**Kick-off: radio-controlled building-block robot on tracks**

Our customer packs construction kits for a large toy manufacturer, which reopens prices every year. It wants a humanoid robot that a child of eight builds, drives, takes apart and rebuilds. Plan for 50,000 kits a year at a factory cost of €24 or less, with 3 % to come off each year.

**What it does**
- Drives and steers on two tracks on dry indoor hard floors, at 0.35 m/s or more forward.
- Climbs a 10° ramp without tipping, however the arms are set.
- Turns its head at least 25° each way under power. Its expression changes as it turns, without a further motor.
- Has arms that are posed by hand and hold with 10 g in each hand.
- Shoots two hand-loaded darts, each under the 80 mJ limit of EN 71-1.
- Drives for half an hour on a charge.

**Limits**
- 310 mm tall with the arms lowered; 170 mm wide and 160 mm long over the tracks; 800 g.
- No tools or glue for the child. No joint that clicks together or pulls apart may need more than 30 N.

**What it must fit**
- The 8 mm brick system: studs 4.8 across and 1.7 high, plates 3.2, bricks 9.6, pin holes 4.9, cross axles 4.8, bars 3.2 mm.
- The range's stacking motor plug: four contacts at 1.8 mm pitch, supply and ground outside, two switched lines inside. Leave one outlet spare.
- The range's 7.4 V nominal supply, 2.4 GHz handset and 5 V micro-USB charging lead.

**Our shop**
We are an injection moulder of toy bricks. Our brick tools hold 0.02 mm; count on less elsewhere. The assembly bench has eight people, so we put together only what a child can't build safely or reliably.

The designer's answer:

**What the brief asks of the drive**

1. **Track load.** At 800 g, a 10° ramp takes 0.8 × 9.81 × sin 10° = 1.4 N. A turn on the spot at friction 0.5 takes about 0.8 N a track. Together that is 1.5 N on one track, or 0.03 N m at a sprocket that moves 120 mm a turn. I size for 0.065 N m, which leaves half for track friction.

**Getting a robot's body onto an 8 mm grid**

2. **The torso's studs face forward.** With studs up, 9.6 mm courses meet the 8 mm beam grid only every 48 mm of height. Facing forward, the rows are 8 mm apart in height and width, and five plates of depth make two modules. Pins and axles can then join torso, chassis and neck. The motor ports also face the owner.

3. **Heights.** The deck's beams end at 43 mm, the torso adds 18 rows (144 mm), the neck 41 mm and the head about 45 mm with its brows.

**Two motors in a 74 mm gap**

4. **One motor in front, one behind.** Each motor is 56 mm long and lies across the robot. Two in line need 112 mm, but the tracks are 74 mm apart. So the left track is driven at the front and the right one at the rear, each straight through a cross axle.

5. **Two planetary stages.** A 130-size can motor gives 7,500 rpm and 11 mN m at stall. One stage (1 + 38/10 = 4.8) would stall at 0.053 N m, under the 0.065 needed; three would fall below 70 rpm, or 0.14 m/s. Two give 23:1: about 200 rpm at 0.065 N m, and 0.18 N m at stall. At stall each planet pin carries 0.18 / (3 × 0.006) = 10 N, which bends its 2 mm root at about 22 MPa.

6. **Nylon against acetal.** The planets are acetal; pinion, sun, ring and pins are nylon, so the teeth that mesh in the gearbox are never of the same plastic. The output is nylon too and turns in the nylon nose as a plain bearing, so it relies on its grease. Ball bearings would cost more and aren't needed at 200 rpm.

**A track that neither jams nor jumps**

7. **Triangular loops.** Each track frame is pinned to the chassis by two uprights that reach 59 mm, and the rear one is tied to the torso. A flat loop's upper run would pass through them at about 45 mm. A third sprocket, 32 mm above the axles, lifts the track over.

8. **28 links a side.** The taut path is 331.4 mm. At 12 mm pitch, 27 links don't close. With 28, spare length and hinge play come to 7.4 mm; jumping the teeth takes an estimated 9.1 mm. With 29 there would be over 19 mm. No tensioner is needed as drawn, but 0.06 mm a link of moulding error and wear would use up the margin, so limits for both must be set.

9. **Axles.** All 800 g on one sprocket, 8 mm outside the long beam, bends the acetal cross axle at 7.8 × 8 / 7.4 = 8.4 MPa.

**A head that looks round without a sensor**

10. **Crank and rocker.** Direct drive would need end stops or a position sensor. Instead the motor turns one way, and gears of 20, 12, 20 and 16 teeth drive an 8 mm crank. A coupler of 40 mm swings a 16 mm rocker 30° each way. The rocker gets at least 0.065 / 1.25 × 16/8 = 0.10 N m; swinging a 90 g head to and fro 100 times a minute takes under 0.01.

11. **Brows.** A 40 mm rod from the neck frame turns the right brow as the head turns. Two 24-tooth gears mirror it to the left.

**Arms and darts**

12. **Ball joints with rubber rings.** Hinges would need two or three joints for the same poses. Each 10.2 mm polycarbonate ball sits in a sprung acetal fork, and a rubber ring presses on it, since acetal relaxes. A 30 g arm and 10 g at 132 mm ask about 0.033 N m of the shoulder.

13. **Launchers.** The spring rises from 0.6 to 2.1 N over 11.5 mm: 1.35 × 11.5 = 15.5 mJ. The dart's notch hangs on the rear wall, and a push on the tail frees it, so there is no trigger piece.

**Power and leads**

14. **Battery box.** Two 3.7 V, 500 mAh cells in series give 7.4 V. One board holds radio, controller, charger and bridges for four ports; three are used. With 0.03 A for the electronics, three motors at 0.45 A take 1.38 A. The 1.5 A resettable fuse holds less when warm, so its size must be worked out for the closed box. Each motor's own PTC cuts a stall.

15. **Flat four-core leads.** Ribs in the plug and a flanged PVC sleeve in the motor take the pull. Both track leads drop into the chassis; the neck's runs round behind the torso.

**Making**

- Bricks, ABS: parted at the base, walls drafted 0.6°. Inside, the lowest 2 mm, which grips, has no draft. Studs are 0.04 mm a side over their seat, which needs the 0.02 mm tools.
- Beams, ABS: parted in the middle and drafted both ways.
- Pins, axles and bushes, acetal: moulded lying in the parting, so their ends and slits release.
- Track links, acetal: one shape, 56 a kit; two slides form the eyes.
- Motor noses, nylon: the ring gear is formed on the core.
- Contacts: blanked phosphor bronze. Springs: coiled stainless wire. Board: FR4.
- Bought: can motors, cells, rubber rings, foam tape, screws, switch, USB socket.

**Assembly**

1. Bench: stack gears and motor into each nose, thread the lead through the housing and solder it on, latch the housing and fit the plug. Close the battery box, weld the launcher muzzles, push rings into the arm sockets.
2. Child: pin the chassis, hang both drive motors under it, and the tail roller under the rear one.
3. Build the torso on its back round the battery box. Lay and plug in the neck lead before the wall closes over it.
4. Pin the torso on, add the track frames, then push the driven axles into the motors.
5. Add neck, head, brows and arms.
6. Plug in the track leads and close the tracks.

For service, the box's two screws enter from behind, so it must come off the torso before the cells can be changed.

**Check against the brief**

- Size: met. 150 × 142 mm over the tracks, and 157 mm long with the tail roller; 277 mm at most, with a brow raised.
- Mass: estimated at 710 g; to be weighed.
- Speed: 0.4 m/s calculated; to be tested with real track friction.
- Ramp: not tipping is met by calculation, on estimated masses; grip isn't shown; both to be tested. The centre of mass is an estimated 114 mm up and 31 mm ahead of the rear axle, so on its tracks alone it tips at 15°, or about 12° with both arms stretched back. Reaching 0.4 m/s in half a second adds 0.08 g, which would tip it on the ramp in that pose, and leaves only 5 % as normally posed. So a 12 mm nylon roller runs 32 mm behind the rear axle and 1.2 mm off the floor, on two arms pinned under the rear motor. With its arms back the robot rocks 2° onto it, and goes over only at (24 + 32) / 113 = 0.50 g; ramp, rocking and start ask tan 12° + 0.08 = 0.29 g. At the foot of the ramp the roller lifts the rear of the tracks until they lie on the ramp. Just before that, with the arms back, it leaves only (56 cos 10° − 107 sin 10°) / 127 = 29 % of the weight on their front ends. These need a friction of 0.18 to climb. A start at 0.08 g leaves 22 % there and would need 0.57, over the 0.5 assumed, so the tracks would slip and the robot gain speed at only about 0.07 g; that is to be tested too. Bare acetal links may grip at only 0.2 to 0.3, so this must be measured, and rubber pads added if they slip; the model has none yet.
- Half an hour: 0.5 / (2 × 0.45 + 0.03) = 0.54 h at rated drive load; to be tested. Constant head turning shortens it.
- Head: met, 30° each way. The brows follow without a motor.
- Arms: to be tested. The shoulder's friction may relax to 0.037 N m, little over the 0.033 needed.
- Darts: 15.5 mJ calculated, under 80. The notch catches at most 0.4 mm deep, so accidental release is to be tested. The same standard asks a radius of at least 2 mm of a rigid tip, and a 4 mm nose can give no more than that. So the nose's last 2.5 mm are 4.6 mm thick and rounded to 2.1 mm. Even at full stroke they stay 17 − 13 − 1.2 − 2.5 = 0.3 mm outside the muzzle, which can keep its width and its hold on the plunger.
- 30 N joints: pins, pushed home one at a time, are estimated at 15 N in and 25 N out. The torso sits on two and each drive motor on four, so a straight pull takes 50 N or more: they must rock off pin by pin, or the pins' lips be lowered. Closed eyes on the brow rod would take 30 to 70 N, so each is slit at its end. As a nylon spring of 2,800 MPa and 0.255 mm⁴, it opens the 0.1 mm a side that its ball needs with 0.1 × 2,800 × 0.255 / (0.35 × 3.45³) = 5 N a side, or about 6 N of push at friction 0.3. That and staying on are to be tested. Large plates must be peeled; they, the track links and the arms' balls are to be tested.
- Plug and supply: met, with four contacts at 1.8 mm, 7.4 V and one port spare. Brick system: met but for the studs, which are 4.88 mm across against 4.8. A true 4.8 mm stud would have no grip in our seats, so the range's bricks must be measured and studs and seats sized to suit. Cross axles are 4.8 mm less 0.05 to run. Handset link, charging and grip on the range's own bricks: to be tested.
- Bench work: kept to motors, box, launchers and sockets; to be timed.
- Child's build: no tools or glue, as all screws, welds and glue are bench work; to be tried by eight-year-olds.
- Cost: not costed, so neither the €24 nor the 3 % off each year is shown; parts and bench time must be priced. Shared gearbox parts, moulded bearings, the sensorless neck and the single link shape serve it.

One more weak spot: on its tracks alone, a dead stop in reverse would topple it from about 0.3 m/s, or from about 0.3 × 12/15 = 0.24 m/s with both arms stretched back, and from less as it backs down the ramp. The controller holds reverse to 0.25 m/s, which can lift the centre of mass by 0.25² / (2 × 9.81) = 3.2 mm. To go over the tail roller, even on the ramp with the arms back, it must rise √(56² + 113²) − (114 cos 10° + 56 sin 10°) = 4.1 mm. That is little to spare on estimated masses, so it is to be tested with the arms back.

design.py (build123d, millimetres) builds the pieces and their assembly, and ends with product, the parts list, where each made piece names the folder of its shop programs. Part 1 of 3:

FILE: design.py
"""Radio-controlled tracked robot, built from moulded bricks, beams and gears. It faces -y; its left is +x."""

import functools
import math
import re

from build123d import *


# Brick standard: 8 mm grid, 3.2 mm plates, 4.8 mm studs
U = 8
PLATE = 3.2
BRICK = 3 * PLATE
PLAY = 0.1  # left off each side of a piece
WALL = 1.5
ROOF = 1.2
STUD_D = 4.8
STUD_H = 1.7
CLUTCH = 0.04  # a stud is this much larger a side than its seat; it needs brick moulds, which hold 0.02
GRIP = 2.0  # height of the seat, which has no draft
TUBE_BORE = 4.6
LIP = 2.4  # height of a slope's low edge
LEAD_IN = 0.3
DRAFT = 0.6  # on the outer walls of bricks and beams too

# Beam standard: 4.9 holes, 4.8 pins and cross axles, less 0.05 to run, and 3.2 bars
BEAM_W = 7.6
BEAM_T = U - 2 * PLAY
HOLE_D = 4.9
HOLE_Z = 5.8  # above a brick's base
CBORE_D = 6.0
CBORE_H = 0.8
PIN_D = 4.75
PIN_BORE = 3.0
PIN_BARB, PIN_BARB_W = 0.2, 2.8  # a lip on the back of each leg only, so that it passes the hole as the slit closes
PIN_SLIT = 1.1
PIN_SLIT_L = 5.8
AXLE_D = 4.75
AXLE_ARM = 1.8
TIGHT = 0.03  # interference a side in friction fits
BUSH_D = 7.4
BUSH_WAIST = 6.6
BAR_D = 3.2
CLIP_D, CLIP_BORE = 5.6, 3  # the bar spreads a clip by 0.2, which holds 1 N cm
BAR_Z = 1.6
DISC_D = 24
LENS_D = 15.6
EYE_H, LENS_Z = 7.6, 4.2  # the eye's rim, and the seat of its lens, from the face

# Tracks and chassis
TRACK_X = 7 * U
AXLE_Y = 6 * U
AXLE_Z = 23.2
APEX_RISE = 4 * U
LINK_PITCH = 12
LINK_W = 38
LINKS = 28
WRAP = 4  # so many links lie on a lower sprocket
LINK_BEND = (-20, 105)  # what a hinge allows, outward and inward
LINK_INNER = -1.9  # faces of the tread plate, from the hinge line
LINK_OUTER = -3.2
GROUSER_H = 0.6
BARREL_D = 4
PEG_D = 2.4
EYE_D = 4.8
CHEEK_X = 4.1
CHEEK_T = 1.2
EYE_T = 1.6
LINK_PLAY = 0.2
SPROCKET_TEETH = 10
SPROCKET_D = 42  # to jump these teeth takes 9.1 of spare track; the loop has 7.4, with the play in its hinges
TOOTH_W, TOOTH_TIP_W = 6, 3
POCKET_W, POCKET_Z, PAD_W = 6.2, -2.9, 7.8  # a tooth's tip goes into a pocket behind the link's middle pad
NOTCH_ANGLE = 360 / SPROCKET_TEETH
SPROCKET_R = LINK_PITCH / 2 / math.sin(math.pi / SPROCKET_TEETH)
RAIL_X = 3 * U
CROSS_Y = (-3 * U, -U, U, 3 * U)  # beams under the deck
UPRIGHT_Y = 2 * U
FOOT_X, FOOT_Y = 2 * U, 6 * U  # the torso's pins
DECK_Z = AXLE_Z + 2 * U
TAIL_Y, TAIL_D = 10 * U, 12  # the tail roller runs 1.2 off the floor

# Gear motor, along z from its middle
MOTOR_L = 7 * U
MOTOR_FLATS = 23.8
MOTOR_BULGE = 29
MOTOR_WALL = 1.3
LOBE_Z = 3 * U
LOBE_IN = 4.9
SHOULDER_Z = 20
SEAM_Z = 8.1
HOOK_Y = 5
HOOK_W = 2.4
HOOK_Z = 4.2  # the face of the latch
WINDOW_Z = HOOK_Z + PLAY  # its window's edge leaves 0.2 past the barb
HOOK_T, HOOK_BARB = 0.9, 0.55
TONGUE_Y, TONGUE_W, TONGUE_H = 6.7, 6.6, 1.6  # the seam steps round each latch
SPIGOT_R = MOTOR_BULGE / 2 - MOTOR_WALL - PLAY / 2
CAN_D, CAN_FLATS, CAN_L, CAN_BOSS_D, CAN_BOSS_H, SHAFT_D, SHAFT_L = 20.1, 15.1, 25, 6.1, 1.6, 2, 9  # 130-size motor
CAN_TAB_Y, CAN_TAB_L, CAN_RIB_Y = 6.6, 3, 4
PINION_BORE, PINION_H = 1.96, 2.6  # lower than the planets, which leaves room for its gate's vestige
CAN_Z = SEAM_Z - CAN_BOSS_H
FLOOR_Z = CAN_Z - CAN_L - 2 * PLAY  # the can has end room, so that the nose seats on the seam and latches
SUN, PLANET, RING, FINE_MODULE = 10, 14, 38, 0.5
STAGE_RATIO = 1 + RING / SUN
ORBIT = (SUN + PLANET) * FINE_MODULE / 2
PLANET_H, CARRIER_T, CARRIER_D, FLOAT = 3.1, 1.2, 15.4, 0.15
TOOTH_LEAD = 0.35  # the teeth are bevelled at their ends, and find their mesh as they drop in
STAGE_Z = (SEAM_Z + FLOAT, SEAM_Z + 3 * FLOAT + PLANET_H + CARRIER_T)
OUTPUT_Z = STAGE_Z[1] + PLANET_H + FLOAT
OUTPUT_D = 7.6
LEDGE_Z, CROWN_D, EAR_W = 23, 20.6, 11  # the neck motor's round nose steps in between two ears
GATE_WELL = (5.2, 0.5)  # in a planet's face, for the gate's vestige

# Battery box, plug and leads
BOX_PLATES = 10  # depth
BOX_H = BOX_PLATES * PLATE
PORTS = [(x, y) for y in (2.5 * U, -2.5 * U) for x in (-U, U)]
PORT_L, PORT_W, PORT_R = U + STUD_D - 2, STUD_D - 2, 0.6  # inside its wall
CONTACT_X = (-2.7, -0.9, 0.9, 2.7)
CONTACT_T, CONTACT_W, CONTACT_TAIL, CONTACT_BARB, CONTACT_H = 0.4, 1.2, 0.7, 0.12, STUD_H - 0.1
SPRING_L, SPRING_Z, SPINE_Z = 7.2, 2.1, 3.9  # a port's blade presses the plug's spring arm 0.4 aside, with 1.2 N at 270 MPa
KNEE_Y, KNEE_R, KNEE_ANGLE, TOE_L = 1.3, 0.8, 45, 0.45
SPIKE_Y, SPIKE_W, SPIKE_H = (7.4, 9), 1, 1.1  # they pierce the lead's core
BOARD_W, BOARD_L, BOARD_T, BOARD_Z = 27, 59, 1.2, 23.8
BOARD_TOP = BOARD_Z + BOARD_T
SCREW_Y, SCREW_D, SCREW_L, SCREW_PILOT, SCREW_HOLE, SCREW_SEAT = 3 * U, 2.2, 9.5, 1.7, 2.4, 3
PAD_HOLE, PILOT_HOLE = 0.9, 4.3
BUTTON_Y, USB_Y, SWITCH_H = U / 2, -U / 2, 7
CELL_W, CELL_L, CELL_T, TAPE_T = 25, 37, 7, 1
CELL_PADS = [(x, 27.5) for x in (-11.5, -7.5, 7.5, 11.5)]  # minus, middle, middle, plus
THERMISTOR_PADS = [(7.5, -25), (10.5, -25)]
PLUG_H = 2 * PLATE
TAB_W, TAB_L, LEAD_Z = 9, 5, 3.2
CHANNEL_W, COVER_T = 7, 1
CORE_D, CORE_PITCH, BEND_R, SLACK_R = 1.3, 1.4, 5.4, 11
LEAD_GRIP, CLAMP_Y = 0.9, (10.6, 12.2)  # two ribs each in the plug and its cover bite the lead to this, and take its pull
SLEEVE, SLEEVE_FLANGE = (3.6, 7.8), (5.6, 10, 1.2)

# Torso: studs face forward; rows count down from the top, levels in plates forward from the belly
BELLY_Y = 5.8
TOP_ROW_Z = AXLE_Z + 20 * U
TORSO_TOP = TOP_ROW_Z + U / 2
ANCHOR_LEVEL, SHOULDER_TOP_Y, BRACKET_T = -10, 4.5 * U, PLATE / 2
TIE_Y, TIE_ROW = 2 * U, 17  # an axle ties each side of the torso to its track frame

# Two spring launchers under the chest
LAUNCHER_ROW, LAUNCHER_L = 9, 4 * U - 2 * PLAY
MUZZLE_W, MUZZLE_H, MUZZLE_T, MUZZLE_SPIGOT = 4.2, 5, 1.2, 1
BARREL_BORE, SPRING_BORE, CATCH_D, CATCH_T = 5.6, 4.8, 3.5, 1.2
CATCH_OVER = 0.5  # a dart latches this far before the plunger meets its stop
PLUNGER_D, PLUNGER_L, PLUNGER_BORE, STROKE = 5.4, 4, 3.4, 12
COIL_D, COIL_WIRE, COIL_TURNS, COIL_FREE = 4.5, 0.35, 14, 30  # 0.6 N at rest and 2.1 N cocked: 15 mJ, under the 80 allowed for a toy
COIL_L = LAUNCHER_L - CATCH_T - PLUNGER_L - MUZZLE_SPIGOT
DART_D, DART_NOSE, DART_L, NOTCH = 4, 17, 6 * U, (2.4, 3.5)  # the notch's diameter and length
DART_TIP = (4.6, 2.5)  # diameter and length; it is rounded to over 2, and stays outside the muzzle
DART_ROW, DART_RISE = 14.5, 18

# Neck and head
NECK_Y = 3 * U  # the motor's axle, on which the head turns
NECK_Z = [TORSO_TOP + (k + 0.5) * U for k in range(7)]  # layers: cross blocks, lower beams, gears, upper beams, tee, rocker, coupler
GEAR_TEETH, IDLER_TEETH, CRANK_TEETH = 20, 12, 16  # module 1
GEAR_FACE = 3.8  # of the spur gears
POST_X, POST_Y = 2 * U, (NECK_Y + U, NECK_Y + 3 * U)
IDLER_Y, RELAY_Y = NECK_Y + 2 * U, NECK_Y + 4 * U  # two gears pass the drive back
CRANK_AT = (POST_X, NECK_Y + 5 * U)
CRANK_R, COUPLER_L, ROCKER_R = U, 5 * U, 2 * U  # they swing the head 30 degrees each way
CONNECTOR_L = 1.5 * U - PLAY  # from the cross hole to the foot
HEAD_Z = 228.4
HEAD_BACK = U
TILT_Z = 4 * PLATE + HOLE_Z
TILT_RANGE = (-5.5, 6)  # a friction pin holds the tilt with about 1 N cm, against 0.1 of the head's weight
EYE_X, EYE_Z = 2.5 * U, 4 * PLATE + HOLE_Z
EAR_Z = 2 * PLATE + HOLE_Z
BROW_X, BROW_Z = 1.5 * U, 10 * PLATE + HOLE_Z
BROW_TEETH, BROW_RANGE = 24, (-14, 15)  # the droop of the brows, over all turns and tilts of the head
STUD_BALL_D, STUD_NECK_D, STUD_BALL_OUT = 5.9, 2.2, 7
LEVER_L, LEVER_BEND, LEVER_NECK = 3 * U, 30, 10
LEVER_BALL = (-LEVER_L * math.cos(math.radians(LEVER_BEND)) - LEVER_NECK, -LEVER_L * math.sin(math.radians(LEVER_BEND)))
LEVER_T, LEVER_Y, LEVER_DROP = U / 2 - 2 * PLAY, 2.75 * U, 54  # behind the head; it hangs this many degrees under a level brow
ROD_L, ROD_T, ROD_EYE_D = 5 * U, 2.3, 8
ROD_THROAT = 5.7  # the ball snaps through this, at either face of an eye
ROD_SLIT = 1  # in the end of each eye, which springs open for the ball

# Arms
BALL_D, BALL_NECK, SHOULDER_BALL, ELBOW_BALL = 10.2, 3.8, 7.5, 9  # the last two: from the face to the ball's centre
SHOULDER_SOCKET, ELBOW_SOCKET = 10, 9
FORK_IN, FORK_W, FORK_ROOT, SEAT_D = 4.1, 6.8, 9.2, 5  # the ball spreads each cheek by 0.35
SHOULDER_CHEEK, ELBOW_CHEEK = 2.4, 2  # their thickness
SEAT_BACK = 0.5  # sprung, the cheeks splay and carry the ball forward, so their holes lie this far behind its centre
BALL_RING, BALL_SQUEEZE = (3.5, 2), 0.3  # a rubber ring behind the ball; with the cheeks, its friction holds the arm's pose
RING_SEAT_D, RING_SEAT_H = 3.7, 1.2  # the ring is stretched on this spigot, and stays in its socket when the ball is out
RING_AT = math.sqrt(((BALL_D + BALL_RING[1]) / 2 - BALL_SQUEEZE) ** 2 - ((RING_SEAT_D + BALL_RING[1]) / 2) ** 2)  # from the ball's centre
UPPER_ARM = SHOULDER_SOCKET + 4 * U + ELBOW_SOCKET
FOREARM = ELBOW_BALL + 6.5 * U
CAP_NOSE, FINGER_H, FINGER_TIP = 3, 4.8, 0.7
SHOULDER = (5 * U + SHOULDER_BALL, BELLY_Y - (ANCHOR_LEVEL + 0.5) * PLATE, TORSO_TOP)

RIGHT_UPPER, RIGHT_FORE = (140, 62, -77), (12, 68, 100)
LEFT_UPPER, LEFT_FORE = (-47, -3, -89), (-143, -66, 28)
RIGHT_FINGERS, LEFT_FINGERS, THUMB_BEND = 15, 43, 15
HEAD_TURN, HEAD_TILT = -12, 5

# A forearm also twists on its ball's neck, about a line that lies between the elbow's tilt and lean
RANGES = {
    "right shoulder": {"turn": [-15, 150], "tilt": [-14, 14], "lean": [-84, 2]}, "left shoulder": {"turn": [-12, 180], "tilt": [-6, 82], "lean": [-23, 3]},
    "right elbow": {"turn": [-120, 4], "tilt": [-10, 65], "lean": [-180, 10]}, "left elbow": {"turn": [-2, 170], "tilt": [-10, 14], "lean": [-30, 12]},
    "right first finger": [-58, 95], "right second finger": [-58, 35], "right thumb": [-36, 82],
    "left first finger": [-86, 7], "left second finger": [-86, 67], "left thumb": [-10, 82],
}

UP = (Align.CENTER, Align.CENTER, Align.MIN)
DOWN = (Align.CENTER, Align.CENTER, Align.MAX)
SLOPE = math.tan(math.radians(DRAFT))
ALONG_X, ALONG_Y = Rot(0, 90, 0), Rot(-90, 0, 0)
LENGTHWISE, INVERTED = Rot(0, 0, 90), Rot(180, 0, 0)
ABOVE, BELOW, AHEAD, BEHIND = (0, 0, 1), (0, 0, -1), (0, -1, 0), (0, 1, 0)
SIDES = (-1, 1)


# ---------------------------------------------------------------- Features that many pieces share


def grid(nx, ny):
    return [((i - (nx - 1) / 2) * U, (j - (ny - 1) / 2) * U) for i in range(nx) for j in range(ny)]


def turned(*profile):
    """A solid of revolution about z from (radius, z) points."""
    with BuildPart() as solid:
        with BuildSketch(Plane.XZ):
            Polygon(*profile, align=None)
        revolve(axis=Axis.Z)
    return solid.part


def drafted(width, length, z0, z1, at=(0, 0), lean=DRAFT):
    """A block that narrows from z0 to z1, or widens if it leans the other way."""
    if lean < 0:
        more = 2 * abs(z1 - z0) * math.tan(math.radians(-lean))
        return drafted(width + more, length + more, z1, z0, at, -lean)
    with BuildPart() as solid:
        with BuildSketch(Plane((*at, z0), (1, 0, 0), (0, 0, z1 - z0))):
            Rectangle(width, length)
        extrude(amount=abs(z1 - z0), taper=lean)
    return solid.part


def block(nx, ny, high):
    return drafted(nx * U - 2 * PLAY, ny * U - 2 * PLAY, 0, high)


@functools.cache
def stud(root=0.0):
    r = STUD_D / 2 + CLUTCH
    return turned((0, -root), (r, -root), (r, STUD_H - 0.2), (r - 0.2, STUD_H), (0, STUD_H))


def studs(points, high, hollow=0.0):
    with Locations(*[(x, y, high) for x, y in points]):
        add(stud())
        if hollow:
            add(turned((0, STUD_H - hollow), (1.45, STUD_H - hollow), (1.5, STUD_H), (0, STUD_H)), mode=Mode.SUBTRACT)


def room(nx, ny, high, posts=None, narrow=False):
    """The hollow under a brick, less the tubes or pins that grip the studs below it."""
    inside = nx * U - 2 * (PLAY + WALL), ny * U - 2 * (PLAY + WALL)
    r, bore, lean = ((U - STUD_D) / 2, 0, SLOPE) if narrow or min(nx, ny) == 1 else (U / math.sqrt(2) - STUD_D / 2, TUBE_BORE / 2, 2 * SLOPE)
    rise = high > GRIP + 0.01
    post = turned((bore, 0), (r, 0), (r, GRIP), *[(r + (high - GRIP) * lean, high)] * rise, (max(bore - high * lean, 0), high))
    if posts is None:
        posts = grid(max(nx - 1, 1), max(ny - 1, 1)) if nx * ny > 1 else []
    with BuildPart() as hollow:
        Box(*inside, GRIP, align=UP)
        if rise:
            add(drafted(*inside, GRIP, high))
        if posts:
            with Locations(*posts):
                add(post, mode=Mode.SUBTRACT)
    return hollow.part


def brick(ny, nx, plates=3, smooth=False):
    high = plates * PLATE
    with BuildPart() as piece:
        add(block(nx, ny, high))
        add(room(nx, ny, high - ROOF), mode=Mode.SUBTRACT)
        if not smooth:
            studs(grid(nx, ny), high)
    return piece.part


def facet(*points):
    """The plane through three points, facing up or outward."""
    a, b, c = map(Vector, points)
    normal = (b - a).cross(c - a).normalized()
    return Plane(a, z_dir=normal if normal.dot(a) > 0 else -normal)


def faceted(ny, nx, facets, stud_points, posts=None, ribs=(), narrow=False):
    """A brick with slopes and bevels; its hollow follows them."""
    with BuildPart() as hollow:
        add(room(nx, ny, BRICK - ROOF, posts, narrow))
        for plane in facets:
            split(bisect_by=plane.offset(-ROOF), keep=Keep.BOTTOM)
        for rib in ribs:
            add(rib, mode=Mode.SUBTRACT)
    with BuildPart() as piece:
        add(block(nx, ny, BRICK))
        for plane in facets:
            split(bisect_by=plane, keep=Keep.BOTTOM)
        add(hollow.part, mode=Mode.SUBTRACT)
        studs(stud_points, BRICK)
    return piece.part


def slope(ny, nx):
    """Studs on the +y row; it falls toward -y."""
    top, foot = ny * U / 2 - U, -ny * U / 2
    return faceted(ny, nx, [facet((0, top, BRICK), (1, top, BRICK), (0, foot, LIP))], [(x, top + U / 2) for x, _ in grid(nx, 1)])


def arched(x0, x1, high, low, inset=0.0):
    """A body across y whose top is level at x0 and curves down to x1."""
    run, fall = x1 - x0, high - low
    r = (run**2 + fall**2) / (2 * fall)
    with BuildPart() as solid:
        with BuildSketch(Plane.XZ):
            with Locations((x0, high - r)):
                Circle(r - inset)
                if r < high:
                    Rectangle(2 * (r - inset), high, align=(Align.CENTER, Align.MAX))
        extrude(amount=3 * U, both=True)
    return solid.part


def curved(ny, nx, high, low, crown_x=None):
    """A smooth brick that curves down toward +x."""
    x0, x1 = crown_x or -nx * U / 2, nx * U / 2
    with BuildPart() as piece:
        add(block(nx, ny, high + 1))
        add(arched(x0, x1, high, low), mode=Mode.INTERSECT)
        add(room(nx, ny, high) & arched(x0, x1, high, low, ROOF), mode=Mode.SUBTRACT)
    return piece.part


def pin_socket(depth=BEAM_T / 2):
    """From a seat at z = 0 up to a counterbore."""
    r, c = HOLE_D / 2, CBORE_D / 2
    return [(r, 0), (r, GRIP), (r + 0.05, depth - CBORE_H), (c, depth - CBORE_H), (c + 0.03, depth + 0.2)]


@functools.cache
def pin_hole():
    """A round hole along z with a counterbore at each end."""
    side = pin_socket()[1:]
    return turned((0, side[-1][1]), *side[::-1], *[(x, -z) for x, z in side], (0, -side[-1][1]))


@functools.cache
def side_hole():
    """The same for one core pin, which comes from +z: no counterbore at the far end."""
    start = CBORE_H - BEAM_T / 2
    side = [(x, z + start) for x, z in pin_socket(BEAM_T - CBORE_H)[1:]]
    return turned((0, -U / 2), (HOLE_D / 2, -U / 2), *side, (0, side[-1][1]))


def cross(arm, across):
    with BuildSketch() as section:
        Rectangle(across + 1, arm)
        Rectangle(arm, across + 1)
        Circle(across / 2, mode=Mode.INTERSECT)
    return section.sketch


@functools.cache
def axle_socket(depth):
    """A cross hole from z = 0 up to a lead-in. It grips an axle by the flanks of its arms at the bottom."""
    arm, r, mouth = AXLE_ARM - 2 * TIGHT, AXLE_D / 2 - TIGHT / 3, AXLE_D / 2 + 0.3
    top, seat = depth + 0.2, GRIP if depth > GRIP else depth
    flare = (top - seat) * math.tan(math.radians(1))
    with BuildPart() as hole:
        with PolarLocations(0, 2, angular_range=180):
            Box(U, arm, seat, align=UP)
            add(drafted(U, arm + 2 * flare, top, seat, lean=1))
        add(turned((0, 0), (r, 0), (r, seat), (r + flare, top), (0, top)), mode=Mode.INTERSECT)
        add(turned((0, depth - LEAD_IN), (1, depth - LEAD_IN), (mouth, depth), (mouth, top), (0, top)))
    return hole.part


@functools.cache
def axle_hole(length=BEAM_T):
    """A cross hole right through, along z."""
    with BuildPart() as hole:
        add(axle_socket(length / 2))
        mirror(about=Plane.XY)
    return hole.part


def bars(*spans, width=BEAM_W):
    """The outline of beams that run between pairs of hole centres."""
    with BuildSketch() as outline:
        for (x0, y0), (x1, y1) in spans:
            with Locations(((x0 + x1) / 2, (y0 + y1) / 2)):
                SlotCenterToCenter(math.hypot(x1 - x0, y1 - y0), width, math.degrees(math.atan2(y1 - y0, x1 - x0)))
    return outline.sketch


def stations(*spans):
    """The places on the grid along those beams."""
    steps = lambda a, b: round(math.dist(a, b) / U)
    return sorted({tuple(round(p + (q - p) * k / steps(a, b), 1) for p, q in zip(a, b)) for a, b in spans for k in range(steps(a, b) + 1)})


def framework(spans, axles=(), plain=()):
    """A straight, bent or branched beam, with a round or cross-shaped hole at every station but the plain ones. The draft starts in the middle."""
    with BuildPart() as piece:
        for span in spans:
            extrude(bars(span), BEAM_T / 2, taper=DRAFT)
        mirror(about=Plane.XY)
        for station in stations(*spans):
            if station not in plain:
                with Locations(station):
                    add(axle_hole() if station in axles else pin_hole(), mode=Mode.SUBTRACT)
    return piece.part


def polar(r, angle):
    return r * math.cos(angle), r * math.sin(angle)


def gear_outline(teeth, module, pressure=20, tip=0.9, root=1.2, backlash=0.16):
    """Involute teeth, the first on +x; tip, root and backlash in modules."""
    pitch = teeth * module / 2
    base, top, foot = pitch * math.cos(math.radians(pressure)), pitch + tip * module, pitch - root * module
    involute = lambda r: math.sqrt(r**2 - base**2) / base - math.acos(base / r)
    half = lambda r: (math.pi / 2 - backlash) / teeth + involute(pitch) - involute(max(r, base))
    start, step = max(base, foot), 2 * math.pi / teeth
    with BuildSketch() as outline:
        with BuildLine():
            for k in range(teeth):
                at = lambda r, side, k=k: polar(r, k * step + side * half(r))
                for side in (-1, 1):
                    ThreePointArc(at(start, side), at(pitch, side), at(top, side))
                    if foot < start:
                        Line(at(foot, side), at(start, side))
                Line(at(top, -1), at(top, 1))
                Line(at(foot, 1), at(foot, -1, k + 1))
        make_face()
    return outline.sketch


# ---------------------------------------------------------------- Bricks, plates and tiles


def make_brick_1x1():
    return brick(1, 1)


def make_brick_1x2():
    return brick(1, 2)


def make_brick_1x4():
    return brick(1, 4)


def make_brick_1x10():
    return brick(1, 10)


def make_brick_1x12():
    return brick(1, 12)


def make_brick_2x2():
    return brick(2, 2)


def make_brick_2x8():
    return brick(2, 8)


def make_plate_1x1():
    return brick(1, 1, 1)


def make_plate_1x2():
    return brick(1, 2, 1)


def make_plate_1x4():
    return brick(1, 4, 1)


def make_plate_1x6():
    return brick(1, 6, 1)


def make_plate_1x8():
    return brick(1, 8, 1)


def make_plate_1x10():
    return brick(1, 10, 1)


def make_plate_1x12():
    return brick(1, 12, 1)


def make_plate_2x2():
    return brick(2, 2, 1)


def make_plate_2x3():
    return brick(2, 3, 1)


def make_plate_2x4():
    return brick(2, 4, 1)


def make_plate_2x6():
    return brick(2, 6, 1)


def make_plate_2x8():
    return brick(2, 8, 1)


def make_plate_2x12():
    return brick(2, 12, 1)


def make_plate_4x4():
    return brick(4, 4, 1)


def make_plate_4x8():
    return brick(4, 8, 1)


def make_plate_6x6():
    return brick(6, 6, 1)


def make_plate_6x8():
    return brick(6, 8, 1)


def make_tile_1x1():
    return brick(1, 1, 1, smooth=True)


def make_tile_1x2():
    return brick(1, 2, 1, smooth=True)


def make_tile_1x4():
    return brick(1, 4, 1, smooth=True)


def make_tile_2x4():
    return brick(2, 4, 1, smooth=True)


def holed_brick(nx, hole):
    """Holes along y, between the studs; a brick of one stud has its hole under the stud."""
    with BuildPart() as piece:
        add(brick(1, nx))
        span = (nx - 2) * U + BEAM_W if nx > 1 else U - 1
        add(drafted(span + 0.2, U - 1, BRICK - 0.5, GRIP + 0.1, lean=0.7))
        with Locations(*[Pos(x, 0, HOLE_Z) * ALONG_Y for x, _ in grid(max(nx - 1, 1), 1)]):
            add(hole, mode=Mode.SUBTRACT)
    return piece.part


def make_holed_brick_1x1():
    return holed_brick(1, pin_hole())


def make_holed_brick_1x2():
    return holed_brick(2, pin_hole())


def make_holed_brick_1x6():
    return holed_brick(6, pin_hole())


def make_axle_brick_1x1():
    return holed_brick(1, axle_hole())


def make_axle_brick_1x2():
    return holed_brick(2, axle_hole())


def side_stud_brick(nx):
    """A second row of studs faces -y."""
    with BuildPart() as piece:
        add(brick(1, nx))
        with Locations(*[Pos(x, -U / 2, HOLE_Z) * Rot(90, 0, 0) for x, _ in grid(nx, 1)]):
            add(stud(0.5))
    return piece.part


def make_side_stud_brick_1x1():
    return side_stud_brick(1)


def make_side_stud_brick_1x2():
    return side_stud_brick(2)


def make_side_stud_brick_1x3():
    return side_stud_brick(3)


def make_side_stud_brick_1x4():
    return side_stud_brick(4)


def make_bracket():
    """A thin angle: four studs on top, and two that face -y on the leg under its rear edge."""
    wide, front, leg = 2 * U - 2 * PLAY, PLAY - U, BELLY_Y - (ANCHOR_LEVEL - 1) * PLATE - SHOULDER_TOP_Y
    with BuildPart() as piece:
        with BuildSketch(Plane.YZ):
            Polygon((front, BRACKET_T), (front, (leg - front) * SLOPE), (leg, 0), (leg, PLAY - U), (leg + BRACKET_T + 0.1, PLAY - U), (leg + BRACKET_T, BRACKET_T), align=None)
        extrude(amount=wide / 2, both=True)
        add(drafted(wide, 3 * U, PLAY - U, BRACKET_T), mode=Mode.INTERSECT)
        studs(grid(2, 2), BRACKET_T)
        with Locations(*[Pos(x, leg, -U / 2) * Rot(90, 0, 0) for x, _ in grid(2, 1)]):
            add(stud())
    return piece.part


def make_shelf_bracket_1x2():
    """A plate with a thin leg that hangs from its +y edge; the leg's four studs face +y."""
    foot, root = PLATE - 2 * U + PLAY, U / 2 + PLAY
    with BuildPart() as piece:
        with BuildSketch(Plane.YZ):
            Polygon((root - WALL, PLATE), (root - WALL, GRIP), (root - 2 * PLAY, GRIP), (root - 2 * PLAY, 0), (root, foot), (U / 2 + BRACKET_T, foot), (U / 2 + BRACKET_T, PLATE), align=None)
        extrude(amount=U, both=True)
        add(drafted(2 * U - 2 * PLAY, 3 * U, 0, PLATE) + drafted(2 * U - 2 * PLAY, 3 * U, 0, foot), mode=Mode.INTERSECT)
        add(brick(1, 2, 1))
        with Locations(*[Pos(x, U / 2 + BRACKET_T, PLATE - U + z) * ALONG_Y for x, z in grid(2, 2)]):
            add(stud())
    return piece.part


def make_grille_1x2():
    with BuildPart() as piece:
        add(brick(1, 2, 1, smooth=True))
        with Locations((0, 1.55, GRIP), (0, -1.55, GRIP)):
            Box(2 * (U - PLAY - WALL), 1.7, ROOF, align=UP, mode=Mode.SUBTRACT)
    return piece.part


def make_panel_1x2():
    """A tile with a wall along +y and at both ends."""
    with BuildPart() as piece:
        add(block(2, 1, BRICK))
        add(room(2, 1, GRIP), mode=Mode.SUBTRACT)
        add(drafted(2 * U - 3, U, BRICK, PLATE, (0, -WALL)), mode=Mode.SUBTRACT)
    return piece.part


def make_smooth_plate_2x5():
    """Smooth underneath, but for a step with two hollow studs at one end."""
    with BuildPart() as piece:
        add(block(5, 2, PLATE))
        studs(grid(5, 2), PLATE, hollow=STUD_H)
        with Locations((-2 * U - U / 2, 0)):
            Box(2 * U, 3 * U, STUD_H, align=UP, mode=Mode.SUBTRACT)
        with Locations(*[Pos(x, y, STUD_H) * Rot(180, 0, 0) for x, y in grid(5, 2)[:2]]):
            add(turned((1.45, 0), (STUD_D / 2, 0), (STUD_D / 2 - 0.05, STUD_H), (1.5, STUD_H)))
    return piece.part


def make_round_tile_2x2():
    """Four notches in the rim grip the studs below."""
    with BuildPart() as piece:
        Cone(LENS_D / 2, LENS_D / 2 - 0.1, PLATE, align=UP)
        fillet(piece.faces().sort_by(Axis.Z)[-1].edges(), 0.3)
        add(room(2, 2, GRIP) & Cylinder(6, GRIP, align=UP, mode=Mode.PRIVATE), mode=Mode.SUBTRACT)
        with PolarLocations(6.5, 4, 45):
            Box(5, STUD_D, GRIP, align=UP, mode=Mode.SUBTRACT)
    return piece.part


# ---------------------------------------------------------------- Slopes, wedges and curved pieces


def make_slope_2x1():
    return slope(2, 1)


def make_slope_2x3():
    return slope(2, 3)


def make_slope_3x1():
    return slope(3, 1)


def make_left_wedge_4x2():
    """Studs along -x; a slope toward -y and a bevelled wing toward +x."""
    wide, tip, crest = (U, 2 * U), (0, -2 * U), (0, 0, BRICK)
    facets = [facet(crest, (1, 0, BRICK), (*tip, LIP)), facet((*wide, LIP), (*tip, LIP), crest), facet((*wide, 0), (*tip, 0), (tip[0] - 0.1, tip[1], BRICK))]
    rib = drafted(1.3, 5 * U, BRICK, -1, (-0.9, 0))
    return faceted(4, 2, facets, [(-U / 2, 1.5 * U), (-U / 2, U / 2)], [(-U / 2, y) for _, y in grid(1, 3)], [rib], True)


def make_right_wedge_4x2():
    with BuildPart() as piece:
        add(make_left_wedge_4x2())
        mirror(about=Plane.YZ, mode=Mode.REPLACE)
    return piece.part


def make_flank_wedge_4x6():
    facets = [facet((0, U, BRICK), (1, U, BRICK), (0, -2 * U, LIP))]
    for s in (-1, 1):
        wide, tip = (s * 3 * U, 2 * U), (s * 2 * U, -2 * U)
        facets += [facet((*wide, LIP), (*tip, LIP), (s * 2 * U, U, BRICK)), facet((*wide, 0), (*tip, 0), (tip[0] - s * 0.1, tip[1], BRICK))]
    return faceted(4, 6, facets, [(x, 1.5 * U) for x, _ in grid(4, 1)], grid(3, 3))


def make_wedge_plate_2x4():
    """Four studs in the middle; the wings taper toward -y and are notched for the studs below."""
    edge = U - PLAY
    with BuildPart() as piece:
        with BuildSketch():
            Polygon((edge, -edge), (2 * edge, edge - 1), (2 * edge, edge), (-2 * edge, edge), (-2 * edge, edge - 1), (-edge, -edge), align=None)
        extrude(amount=PLATE, taper=DRAFT)
        add(room(2, 2, GRIP), mode=Mode.SUBTRACT)
        with Locations((-U - 1.2, U - PLAY - WALL + 0.1, 0)):
            Box(U, 2 * U, GRIP, align=(Align.MAX, Align.MAX, Align.MIN), mode=Mode.SUBTRACT)
        with Locations((U + 1.2, U - PLAY - WALL + 0.1, 0)):
            Box(U, 2 * U, GRIP, align=(Align.MIN, Align.MAX, Align.MIN), mode=Mode.SUBTRACT)
        studs(grid(2, 2), PLATE)
    return piece.part


def make_crown_slope_2x4():
    return curved(2, 4, 4 * PLATE, 6)


def make_crown_slope_2x2():
    """The outer half of the same curve."""
    return curved(2, 2, 4 * PLATE, 6, crown_x=-3 * U)


def make_shoulder_slope_2x2():
    return curved(2, 2, 5.6, LIP)


def make_round_top_2x1():
    return curved(2, 1, BRICK, LIP)


def make_finger_slope_1x2():
    """It runs out to a thin tip toward +x, and has one seat, at its high end."""
    with BuildPart() as piece:
        add(block(2, 1, BRICK))
        add(arched(-U, U, FINGER_H, FINGER_TIP), mode=Mode.INTERSECT)
        add(room(2, 1, BRICK) & arched(-U, U, FINGER_H, FINGER_TIP, ROOF), mode=Mode.SUBTRACT)
    return piece.part


def make_arm_cap_2x2():
    """A curved cover with bevelled sides, whose nose overhangs its seat toward +x."""
    edge, end, high = U - PLAY, U + CAP_NOSE, 2 * PLATE + 0.6
    bevels = [facet((-U, s * U, high - 0.6), (end, s * U, 1.2), (-U, s * (U - 1.2), high)) for s in (-1, 1)]
    with BuildPart() as hollow:
        add(room(2, 2, high) & arched(-U, end, high, LIP, inset=ROOF))
        for plane in bevels:
            split(bisect_by=plane.offset(-1), keep=Keep.BOTTOM)
    with BuildPart() as piece:
        with BuildSketch():
            Polygon((-edge, -edge), (U, -edge), (end, CAP_NOSE - edge), (end, edge - CAP_NOSE), (U, edge), (-edge, edge), align=None)
        extrude(amount=high + 1, taper=DRAFT)
        add(arched(-U, end, high, LIP), mode=Mode.INTERSECT)
        for plane in bevels:
            split(bisect_by=plane, keep=Keep.BOTTOM)
        add(hollow.part, mode=Mode.SUBTRACT)
    return piece.part


def brow_step(k):
    """The room under the brow slope's first or second seat; its sides lean 3 degrees, since the mould shuts on them."""
    return drafted(U + 2.1, U + 2, -k * PLATE, -2 * PLATE, (k * U - 1, 0), lean=-3)


def make_brow_slope():
    """Its raised seat, at the origin, takes the brow brick's stud; the next seat is one plate lower; the tip points to +x."""
    x0, x1, base = -U / 2, 3.5 * U, -2 * PLATE
    with BuildPart() as piece:
        add(drafted(4 * U - 2 * PLAY, U - 2 * PLAY, base, PLATE + 1, (1.5 * U, 0)))
        add(arched(x0, x1, PLATE, base + 1.4), mode=Mode.INTERSECT)
        for k in range(2):
            add(brow_step(k), mode=Mode.SUBTRACT)
            with Locations((k * U, 0, -k * PLATE)):
                add(room(1, 1, GRIP), mode=Mode.SUBTRACT)
        with Locations((2.5 * U, 0, base)):
            add(room(2, 1, BRICK, []) & Pos(-2.5 * U, 0, -base) * arched(x0, x1, PLATE, base + 1.4, inset=ROOF), mode=Mode.SUBTRACT)
    return piece.part


# ---------------------------------------------------------------- Arm joints and hands


def ball_on(plates, out):
    """A 2x2 with a cored 10.2 ball on a flared neck, out of the -x face."""
    high, r = plates * PLATE, BALL_NECK / 2
    with BuildPart() as piece:
        with Locations(Pos(-U - out, 0, high / 2) * ALONG_X):
            Sphere(BALL_D / 2)
            add(turned((0, 0), (r, 0), (r, 6), (r + 0.5, out - 0.3), (r + 0.5, out + 0.6), (0, out + 0.6)))
            add(turned((0, 1.4), (2.0, 1.4), (2.1, -BALL_D / 2), (0, -BALL_D / 2)), mode=Mode.SUBTRACT)
        for z, align in ((PLAY, DOWN), (high - PLAY, UP)):
            with Locations((0, 0, z)):
                Box(2 * U + 0.4, 2 * U, U, align=align, mode=Mode.SUBTRACT)
        add(brick(2, 2, plates))
    return piece.part


def make_ball_brick_2x2():
    return ball_on(3, ELBOW_BALL)


def make_ball_plate_2x2():
    return ball_on(1, SHOULDER_BALL)


def socket_brick(out, turn, cheek):
    """A spring clip out of the +x face, drawn unsprung: the holes in its two cheeks pinch the ball, and a post between them carries the rubber ring."""
    reach, spread, r = out + 0.6, FORK_IN + cheek, FORK_W / 2
    seat, spigot = reach - RING_AT - BALL_RING[1] / 2, RING_SEAT_D / 2
    with BuildPart() as fork:
        with BuildSketch(Plane.XY.offset(FORK_IN)):
            Polygon((0, r), (-reach, FORK_ROOT / 2), (-reach, -FORK_ROOT / 2), (0, -r), align=None)
        extrude(amount=cheek)
        with BuildSketch(Plane.XZ):  # the nose is chamfered to lead the ball in
            Polygon((0, FORK_IN), (r - 0.4, FORK_IN), (r, FORK_IN + 0.4), (r, spread), (0, spread), align=None)
        revolve(axis=Axis.Z)
        mirror(about=Plane.XY)
        with Locations((-reach, 0, 0)):
            Box(1.8, FORK_ROOT, 2 * spread, align=(Align.MIN, Align.CENTER, Align.CENTER))
        with Locations(Pos(-reach, 0, 0) * ALONG_X):
            add(turned((0.85, 1), (3.15, 1), (3.1, seat), (spigot, seat), (spigot - 0.02, seat + RING_SEAT_H), (0.9, seat + 0.9)))  # its end is dished for the ball
        with Locations((-SEAT_BACK, 0)):
            Cylinder(SEAT_D / 2, 3 * spread, mode=Mode.SUBTRACT)
    with BuildPart() as piece:
        with Locations(Pos(U / 2 + out, 0, BRICK / 2) * Rot(turn, 0, 0)):
            add(fork.part)
        for z, align in ((0, DOWN), (BRICK, UP)):
            with Locations((0, 0, z)):
                Box(U + 2 * PLAY, 2 * U, U, align=align, mode=Mode.SUBTRACT)
        add(brick(2, 1))
    return piece.part


def make_shoulder_socket_2x1():
    return socket_brick(SHOULDER_SOCKET, 90, SHOULDER_CHEEK)


def make_elbow_socket_2x1():
    return socket_brick(ELBOW_SOCKET, 0, ELBOW_CHEEK)


def make_bar_plate_2x1():
    """A 3.2 bar along y, one module toward +x, between three lugs."""
    with BuildPart() as piece:
        add(brick(2, 1, 1))
        with Locations(Pos(U, 0, BAR_Z) * ALONG_Y):
            Cylinder(BAR_D / 2, 2 * U - 1)
        for y, wide in ((-6.8, 2), (0, 4.4), (6.8, 2)):
            with BuildSketch(Plane.XZ.offset(y)):
                with Locations((U, BAR_Z)):
                    Circle(BAR_D / 2)
                    Rectangle(U / 2 + 0.5, BAR_D, align=(Align.MAX, Align.CENTER))
            extrude(amount=wide / 2, both=True)
    return piece.part


def clip_outline():
    """A clip round the origin, open toward -x, drawn unsprung."""
    with BuildSketch() as outline:
        Circle(CLIP_D / 2)
        Circle(CLIP_BORE / 2, mode=Mode.SUBTRACT)
        Polygon((0, 1.25), (-1.4, 1.25), (-3, 1.7), (-3, -1.7), (-1.4, -1.25), (0, -1.25), align=None, mode=Mode.SUBTRACT)
    return outline.sketch


def make_clip_plate_1x2():
    """One stud, beside the clip."""
    with BuildPart() as piece:
        add(brick(1, 2, 1, smooth=True))
        studs(grid(2, 1)[:1], PLATE)
        with BuildSketch(Plane.XZ):
            with Locations((-1.5 * U, BAR_Z)):
                add(clip_outline())
            with Locations((-U - 0.6, BAR_Z)):
                Rectangle(2.4, PLATE)
        extrude(amount=BAR_D / 2, both=True)
    return piece.part


def make_thumb():
    """Drawn flat: a clip at the origin, a cranked shank and a pierced pad."""
    knee, pad = (7, -3), (15, 0)
    with BuildPart() as piece:
        with BuildSketch():
            add(bars(((3.4, 0), knee), (knee, (pad[0] - 3, -1)), width=BAR_D))
            add(clip_outline())
        extrude(amount=BAR_D / 2, both=True)
        with BuildSketch():
            with Locations(pad):
                RectangleRounded(6.4, 6, 0.6, rotation=20)
        extrude(amount=2.6, both=True)
        with Locations(pad):
            Cylinder(BAR_D / 2, U, mode=Mode.SUBTRACT)
    return piece.part


# ---------------------------------------------------------------- Beams, pins, axles and bushes


def beam(holes):
    return framework([((-(holes - 1) * U / 2, 0), ((holes - 1) * U / 2, 0))])


def boss(d, high=BEAM_T):
    """A round end, drafted from the middle."""
    return turned((0, -high / 2), (d / 2 - 0.05, -high / 2), (d / 2, 0), (d / 2 - 0.05, high / 2), (0, high / 2))


def make_beam_1():
    with BuildPart() as piece:
        add(boss(BEAM_W))
        add(pin_hole(), mode=Mode.SUBTRACT)
    return piece.part


def make_beam_2():
    """A cross hole at the origin, and a round one on +x."""
    return framework([((0, 0), (U, 0))], axles=[(0, 0)])


def make_beam_3():
    return beam(3)


def make_beam_5():
    return beam(5)


def make_beam_6():
    return beam(6)


def make_beam_7():
    return beam(7)


def make_beam_9():
    return beam(9)


def make_beam_13():
    return beam(13)


def make_beam_15():
    return beam(15)


def make_angle_beam_2x4():
    """The corner is the origin and the long leg lies on +x; both ends have cross holes."""
    ends = [(3 * U, 0), (0, U)]
    return framework([((0, 0), end) for end in ends], axles=ends)


def make_angle_beam_3x5():
    return framework([((0, 0), (4 * U, 0)), ((0, 0), (0, 2 * U))])


def tee(stem):
    """The bar lies along y, and the stem on +x."""
    return framework([((0, -U), (0, U)), ((0, 0), (stem * U, 0))])


def make_tee_beam_3x2():
    return tee(1)


def make_tee_beam_3x3():
    return tee(2)


def make_double_cross_block():
    """Cross holes along z at both ends, and a round one along y between them."""
    with BuildPart() as piece:
        add(framework([((-U, 0), (U, 0))], axles=[(-U, 0), (U, 0)], plain=[(0, 0)]))
        add(pin_hole(), rotation=(90, 0, 0), mode=Mode.SUBTRACT)
    return piece.part


def axle_block(holes):
    """A cross hole along y at the origin, and round ones along z on +x."""
    with BuildPart() as piece:
        extrude(bars(((-U, 0), (holes * U, 0))), U, taper=DRAFT)
        mirror(about=Plane.XY)
        with BuildSketch(Plane.XZ):
            add(bars(((0, 0), ((holes + 1) * U, 0)), width=BEAM_T))
        extrude(amount=U, both=True, mode=Mode.INTERSECT)
        with Locations(*[(k * U, 0) for k in range(1, holes + 1)]):
            add(pin_hole(), mode=Mode.SUBTRACT)
        add(axle_hole(BEAM_W), rotation=(90, 0, 0), mode=Mode.SUBTRACT)
    return piece.part


def make_cross_block():
    return axle_block(2)


def make_tail_arm():
    return axle_block(5)


def make_tail_roller():
    """It turns freely on a cross axle, and is cored to a web between hub and rim."""
    with BuildPart() as piece:
        add(boss(TAIL_D))
        for s in (-1, 1):
            add(turned((3.7, s), (4.7, s), (4.8, s * BEAM_T / 2), (3.6, s * BEAM_T / 2)), mode=Mode.SUBTRACT)
        Cylinder(HOLE_D / 2, U, mode=Mode.SUBTRACT)
    return piece.part


def make_axle_connector():
    """A cross hole along z at the origin, on a stem toward -y that takes the end of an axle."""
    with BuildPart() as piece:
        add(boss(BEAM_T))
        with Locations(Rot(90, 0, 0)):
            Cylinder(BUSH_D / 2, CONNECTOR_L, align=UP)
        add(axle_hole(), mode=Mode.SUBTRACT)
        with Locations(Pos(0, U - CONNECTOR_L) * Rot(90, 0, 0)):
            add(axle_socket(U), mode=Mode.SUBTRACT)
    return piece.part


def pin_end(modules, d):
    """From the middle of the collar to a split tip toward +z. Its lips lead in at 28 degrees, with about 15 N, and cam out at 45, with about 25."""
    tip, r, seat, lip = modules * U - PLAY, d / 2, HOLE_D / 2 + 0.05, HOLE_D / 2 + PIN_BARB
    catch = tip - CBORE_H + 0.05
    crest, collar = catch + lip - seat, CBORE_D / 2 - 0.1
    with BuildPart() as end:
        add(turned((2, catch + 2 - seat), (lip, crest), (lip, crest + 0.1), (AXLE_D / 2, tip), (2, tip)))
        Box(U, PIN_BARB_W, tip, align=UP, mode=Mode.INTERSECT)
        add(turned((PIN_BORE / 2, 0), (collar, 0), (collar, CBORE_H), (r, CBORE_H), (r, tip - 0.5), (r - LEAD_IN, tip), (PIN_BORE / 2 + 0.08, tip)))
        with BuildSketch(Plane.XZ):
            with Locations((0, tip)):
                SlotOverall(2 * PIN_SLIT_L, PIN_SLIT, 90)
        extrude(amount=U, both=True, mode=Mode.SUBTRACT)
    return end.part


def beam_pin(modules, d=HOLE_D + 2 * TIGHT):
    with BuildPart() as piece:
        add(pin_end(modules, d))
        add(pin_end(1, d), rotation=(180, 0, 0))
    return piece.part


def make_pin():
    return beam_pin(1)


def make_long_pin():
    return beam_pin(2)


def make_smooth_pin():
    """Beams turn freely on it."""
    return beam_pin(1, PIN_D)


def make_bush_pin():
    """A friction pin of two modules toward -z, under a bush that takes the end of an axle."""
    r, waist, top = BUSH_D / 2, BUSH_WAIST / 2, U - PLAY
    with BuildPart() as piece:
        add(turned((0, 0), (r, 0), (r, 1.1), (waist, 1.4), (waist, top - 1.4), (r, top - 1.1), (r, top), (0, top)))
        add(axle_socket(top), mode=Mode.SUBTRACT)
        add(pin_end(2, HOLE_D + 2 * TIGHT), rotation=(180, 0, 0))
        Cylinder(CBORE_D / 2 - 0.1, CBORE_H, align=DOWN)
    return piece.part


def shaft(z0, z1):
    r = AXLE_D / 2
    with BuildPart() as solid:
        extrude(cross(AXLE_ARM, AXLE_D + 1).moved(Pos(0, 0, z0)), z1 - z0)
        add(turned((0, z0), (r - 0.4, z0), (r, z0 + 0.4), (r, z1 - 0.4), (r - 0.4, z1), (0, z1)), mode=Mode.INTERSECT)
    return solid.part


def make_axle_pin():
    """A cross axle toward +z and a smooth pin, which turns freely, toward -z."""
    with BuildPart() as piece:
        add(pin_end(1, PIN_D), rotation=(180, 0, 0))
        with Locations((0, 0, PLAY)):
            Cylinder(CBORE_D / 2 - 0.1, CBORE_H + PLAY, align=DOWN)
        add(shaft(-0.5, U - PLAY))
    return piece.part


def grip_axle(modules):
    """A friction pin of one module toward +z, and a cross axle toward -z."""
    with BuildPart() as piece:
        add(pin_end(1, HOLE_D + 2 * TIGHT))
        Cylinder(CBORE_D / 2 - 0.1, CBORE_H, align=UP)
        add(shaft(-modules * U + PLAY, 0.5))
    return piece.part


def make_grip_axle_1():
    return grip_axle(1)


def make_grip_axle_2():
    return grip_axle(2)


def make_brow_axle():
    return grip_axle(5)


def axle(modules):
    return shaft(-modules * U / 2 + PLAY, modules * U / 2 - PLAY)


def make_axle_2():
    return axle(2)


def make_axle_3():
    return axle(3)


def make_axle_5():
    return axle(5)


def make_axle_8():
    return axle(8)


def stop_axle(length):
    """The stop stands on z = 0, with the cross in relief on it; the axle points to -z."""
    with BuildPart() as piece:
        add(turned((0, -PLAY), (3.2, -PLAY), (3.2, 1.1), (2.6, 1.1), (2.6, 0.8), (0, 0.8)))
        add(shaft(-length + PLAY, 1.3))
    return piece.part


def make_stop_axle_32():
    return stop_axle(4 * U)


def make_stop_axle_44():
    return stop_axle(5.5 * U)


def make_stop_axle_48():
    return stop_axle(6 * U)


def bush(length):
    h, r, waist = length / 2, BUSH_D / 2, BUSH_WAIST / 2
    side = [(r, h), (r, h - 1.1), (waist, h - 1.4)]
    with BuildPart() as piece:
        add(turned((0, h), *side, *[(x, -z) for x, z in side[::-1]], (0, -h)))
        add(axle_hole(length), mode=Mode.SUBTRACT)
    return piece.part


def make_bush():
    return bush(BEAM_T)

def make_half_bush():
    return bush(U / 2 - 2 * PLAY)


def make_disc():
    """A shallow dish with two beads, on a hub; the dish lies toward -z."""
    r, h, hub = DISC_D / 2, BEAM_T / 2, BUSH_D / 2
    with BuildPart() as piece:
        add(turned((0, h), (hub - 0.2, h), (hub, 0), (8.4, -0.8), (8.8, -0.3), (9.6, -0.3), (10, -1.1), (10.6, -1.1), (11, -0.6), (r - 0.3, -0.6), (r, -1), (r, -2.6), (8, -2.6), (hub, -1.9), (hub - 0.1, -h), (0, -h)))
        add(axle_hole(), mode=Mode.SUBTRACT)
    return piece.part


# ---------------------------------------------------------------- Tracks


def make_track_link():
    """x across the track, y along it, z toward the wheels. The barrel and its pegs lie at -y, the two snap eyes at +y."""
    hinge, barrel = LINK_PITCH / 2, BARREL_D / 2
    cheek = CHEEK_X + CHEEK_T
    eye = cheek + LINK_PLAY
    clear = hinge - 3  # the plate is cut back to here for the next link
    with BuildPart() as link:
        with BuildSketch(Plane.XY.offset(LINK_OUTER)):
            RectangleRounded(LINK_W, LINK_PITCH - 1.2, 0.8)
            with Locations((0, hinge)):
                Rectangle(2 * (eye + EYE_T), 2.4)
                Rectangle(2 * eye, 2 * (hinge - clear), mode=Mode.SUBTRACT)
            with Locations((0, -hinge)):
                Rectangle(2 * (eye + EYE_T + LINK_PLAY), 2 * (hinge - clear), mode=Mode.SUBTRACT)
            with Locations((0, -hinge + 1.2)):
                Rectangle(2 * cheek, 4.8)
        extrude(amount=LINK_INNER - LINK_OUTER)
        with BuildSketch(Plane.XY.offset(LINK_OUTER)):  # grousers, hole rims and the middle pad
            with Locations((-LINK_W / 2 + 4.6, 0), (LINK_W / 2 - 4.6, 0)):
                Rectangle(8.6, 3.2)
            with GridLocations(2 * U, 0, 2, 1):
                Circle(3.4)
            with Locations((0, clear)):
                RectangleRounded(PAD_W, hinge + clear - 1.4, 0.5, align=(Align.CENTER, Align.MAX))
        extrude(amount=-GROUSER_H)
        with Locations((0, barrel - hinge, POCKET_Z)):
            Box(POCKET_W, LINK_PITCH, barrel, align=(Align.CENTER, Align.MIN, Align.MIN), mode=Mode.SUBTRACT)
        with BuildSketch(Plane.YZ):  # the barrel, which the sprocket drives
            with Locations((-hinge, 0)):
                Circle(barrel)
            Polygon((-hinge - barrel, 0), (-hinge - barrel, LINK_INNER), (-hinge - 1.2, LINK_OUTER), (-hinge + barrel, LINK_OUTER), (-hinge + barrel, 0), align=None)
        extrude(amount=cheek, both=True)
        with BuildSketch(Plane.XY.offset(-barrel)):  # cored from the tread side
            with Locations((0, -hinge + 0.2)):
                Rectangle(2 * CHEEK_X - 1, 1.6)
        extrude(amount=-2, mode=Mode.SUBTRACT)
        extrude(link.faces().filter_by(Plane.XY).filter_by(lambda f: abs(f.center().Z + barrel) < 1e-6), 2.2, dir=(0, 0, 1), mode=Mode.SUBTRACT)
        with Locations(Pos(0, -hinge) * ALONG_X):
            Cylinder(PEG_D / 2, 2 * (eye + EYE_T))
        for side in (-1, 1):
            with BuildSketch(Plane.YZ.offset(side * (CHEEK_X + CHEEK_T / 2))):  # cheeks keep the teeth in line
                Polygon((-hinge, LINK_INNER), (clear - 0.2, LINK_INNER), (clear - 1.2, 1.2), (-hinge, barrel), align=None)
            extrude(amount=CHEEK_T / 2, both=True)
            with BuildSketch(Plane.YZ.offset(side * (eye + EYE_T / 2))):
                with Locations((hinge, 0)):
                    Circle(EYE_D / 2)
                    Polygon((-EYE_D / 2, 0), (-EYE_D / 2, LINK_OUTER), (1.2, LINK_OUTER), (2.1, -1.2), align=None)
                    Circle(PEG_D / 2 + LINK_PLAY / 2, mode=Mode.SUBTRACT)
                    Polygon((0.85, 0), (0.85, 1.5), (1.3, 2.5), (-1.3, 2.5), (-0.85, 1.5), (-0.85, 0), align=None, mode=Mode.SUBTRACT)
            extrude(amount=EYE_T / 2, both=True)
        with Locations((-U, 0, LINK_INNER), (U, 0, LINK_INNER)):
            Cylinder(HOLE_D / 2, 3, align=DOWN, mode=Mode.SUBTRACT)
    return link.part


def make_sprocket():
    seat, h = BARREL_D / 2 + 0.3, BEAM_T / 2
    with BuildPart() as piece:
        with BuildSketch():
            Circle(SPROCKET_D / 2)
            with PolarLocations(SPROCKET_R, SPROCKET_TEETH):
                Circle(seat, mode=Mode.SUBTRACT)
                Polygon((-0.8, -seat + 0.15), (1.6, -seat - 0.85), (1.6, seat + 0.85), (-0.8, seat - 0.15), align=None, mode=Mode.SUBTRACT)
        extrude(amount=TOOTH_W / 2, both=True)
        side = [(SPROCKET_D / 2 - 2, TOOTH_W / 2), (SPROCKET_D / 2, TOOTH_TIP_W / 2)]  # the tips taper, and lead in between the links' cheeks
        add(turned((0, TOOTH_W / 2), *side, *[(x, -z) for x, z in side[::-1]], (0, -TOOTH_W / 2)), mode=Mode.INTERSECT)
        add(turned((0, -h), (SPROCKET_R - seat - 0.3, -h), (SPROCKET_R - seat - 0.1, 0), (SPROCKET_R - seat - 0.3, h), (0, h)))
        for s in (-1, 1):  # cored to a web between hub and rim
            add(turned((BUSH_D / 2 + 0.2, s), (15.4, s), (15.6, s * h), (BUSH_D / 2, s * h)), mode=Mode.SUBTRACT)
        with PolarLocations(U, 4):
            Cylinder(HOLE_D / 2, U, mode=Mode.SUBTRACT)
        add(axle_hole(), mode=Mode.SUBTRACT)
    return piece.part


# ---------------------------------------------------------------- Neck, brows and face


def double_bevel_gear(teeth):
    tip, h = teeth / 2 + 1, BEAM_T / 2
    with BuildPart() as piece:
        extrude(gear_outline(teeth, 1), h, both=True)
        add(turned((0, -h), (tip - 1.7, -h), (tip, -h + 2), (tip, h - 2), (tip - 1.7, h), (0, h)), mode=Mode.INTERSECT)
        if teeth > 12:
            for s in (-1, 1):
                add(turned((3.6, s), (tip - 3.8, s), (tip - 3.6, s * h), (3.5, s * h)), mode=Mode.SUBTRACT)
        add(axle_hole(), mode=Mode.SUBTRACT)
    return piece.part


def make_gear_20():
    return double_bevel_gear(GEAR_TEETH)


def make_gear_12():
    return double_bevel_gear(IDLER_TEETH)


def make_gear_16():
    with BuildPart() as piece:
        extrude(gear_outline(CRANK_TEETH, 1), GEAR_FACE / 2, both=True)
        add(boss(BUSH_D))
        add(axle_hole(), mode=Mode.SUBTRACT)
    return piece.part


def make_gear_24():
    """Its teeth stand a quarter pitch off the cross hole, so that two of them mesh with their axles square."""
    with BuildPart() as piece:
        extrude(gear_outline(BROW_TEETH, 1).rotate(Axis.Z, 90 / BROW_TEETH), GEAR_FACE / 2, both=True)
        add(turned((0, -BEAM_T / 2), (3.5, -BEAM_T / 2), (3.6, 0), (3.5, BEAM_T / 2), (0, BEAM_T / 2)))
        with PolarLocations(7, 4, 45):
            Cylinder(HOLE_D / 2, U, mode=Mode.SUBTRACT)
        add(axle_hole(), mode=Mode.SUBTRACT)
    return piece.part


def ball_stud(centre, neck):
    """A cored 5.9 ball whose neck runs toward +x."""
    with BuildPart() as solid:
        with Locations(Pos(*centre) * ALONG_X):
            Sphere(STUD_BALL_D / 2)
            Cylinder(STUD_NECK_D / 2, neck, align=UP)
            add(turned((0, 0.6), (1.0, 0.6), (1.1, -STUD_BALL_D / 2), (0, -STUD_BALL_D / 2)), mode=Mode.SUBTRACT)
    return solid.part


def make_ball_bush():
    with BuildPart() as piece:
        add(turned((0, -BEAM_T / 2), (3.4, -BEAM_T / 2), (3.5, 0), (3.4, BEAM_T / 2), (0, BEAM_T / 2)))
        add(ball_stud((-STUD_BALL_OUT, 0), STUD_BALL_OUT - 2.8))
        add(axle_hole(), mode=Mode.SUBTRACT)
    return piece.part


def make_brow_lever():
    """A thin beam from a cross hole at the origin, bent at its last hole toward a tow ball that points to -x"""
    span = (0, 0), polar(-LEVER_L, math.radians(LEVER_BEND))
    with BuildPart() as piece:
        extrude(bars(span), LEVER_T / 2, both=True, taper=DRAFT)
        add(ball_stud(LEVER_BALL, LEVER_NECK))
        with Locations(*[polar(-r, math.radians(LEVER_BEND)) for r in range(U, LEVER_L + 1, U)]):
            Cylinder(HOLE_D / 2, U, mode=Mode.SUBTRACT)
        add(axle_hole(LEVER_T), rotation=(0, 0, LEVER_BEND), mode=Mode.SUBTRACT)
    return piece.part


def make_link_rod():
    """Along x, with an eye at each end that snaps over a 5.9 ball."""
    with BuildPart() as piece:
        with Locations((0, 0), (ROD_L, 0)):
            Cylinder(ROD_EYE_D / 2, ROD_T)
        with Locations(Pos(ROD_L / 2, 0) * ALONG_X):
            Cylinder(BAR_D / 2, ROD_L - ROD_EYE_D + 1)
        with Locations((0, 0), (ROD_L, 0)):
            Sphere(STUD_BALL_D / 2 + 0.05, mode=Mode.SUBTRACT)
            Cylinder(ROD_THROAT / 2, U, mode=Mode.SUBTRACT)
        with Locations((-ROD_EYE_D / 2, 0), (ROD_L + ROD_EYE_D / 2, 0)):
            Box(ROD_EYE_D / 2, ROD_SLIT, U, mode=Mode.SUBTRACT)
    return piece.part
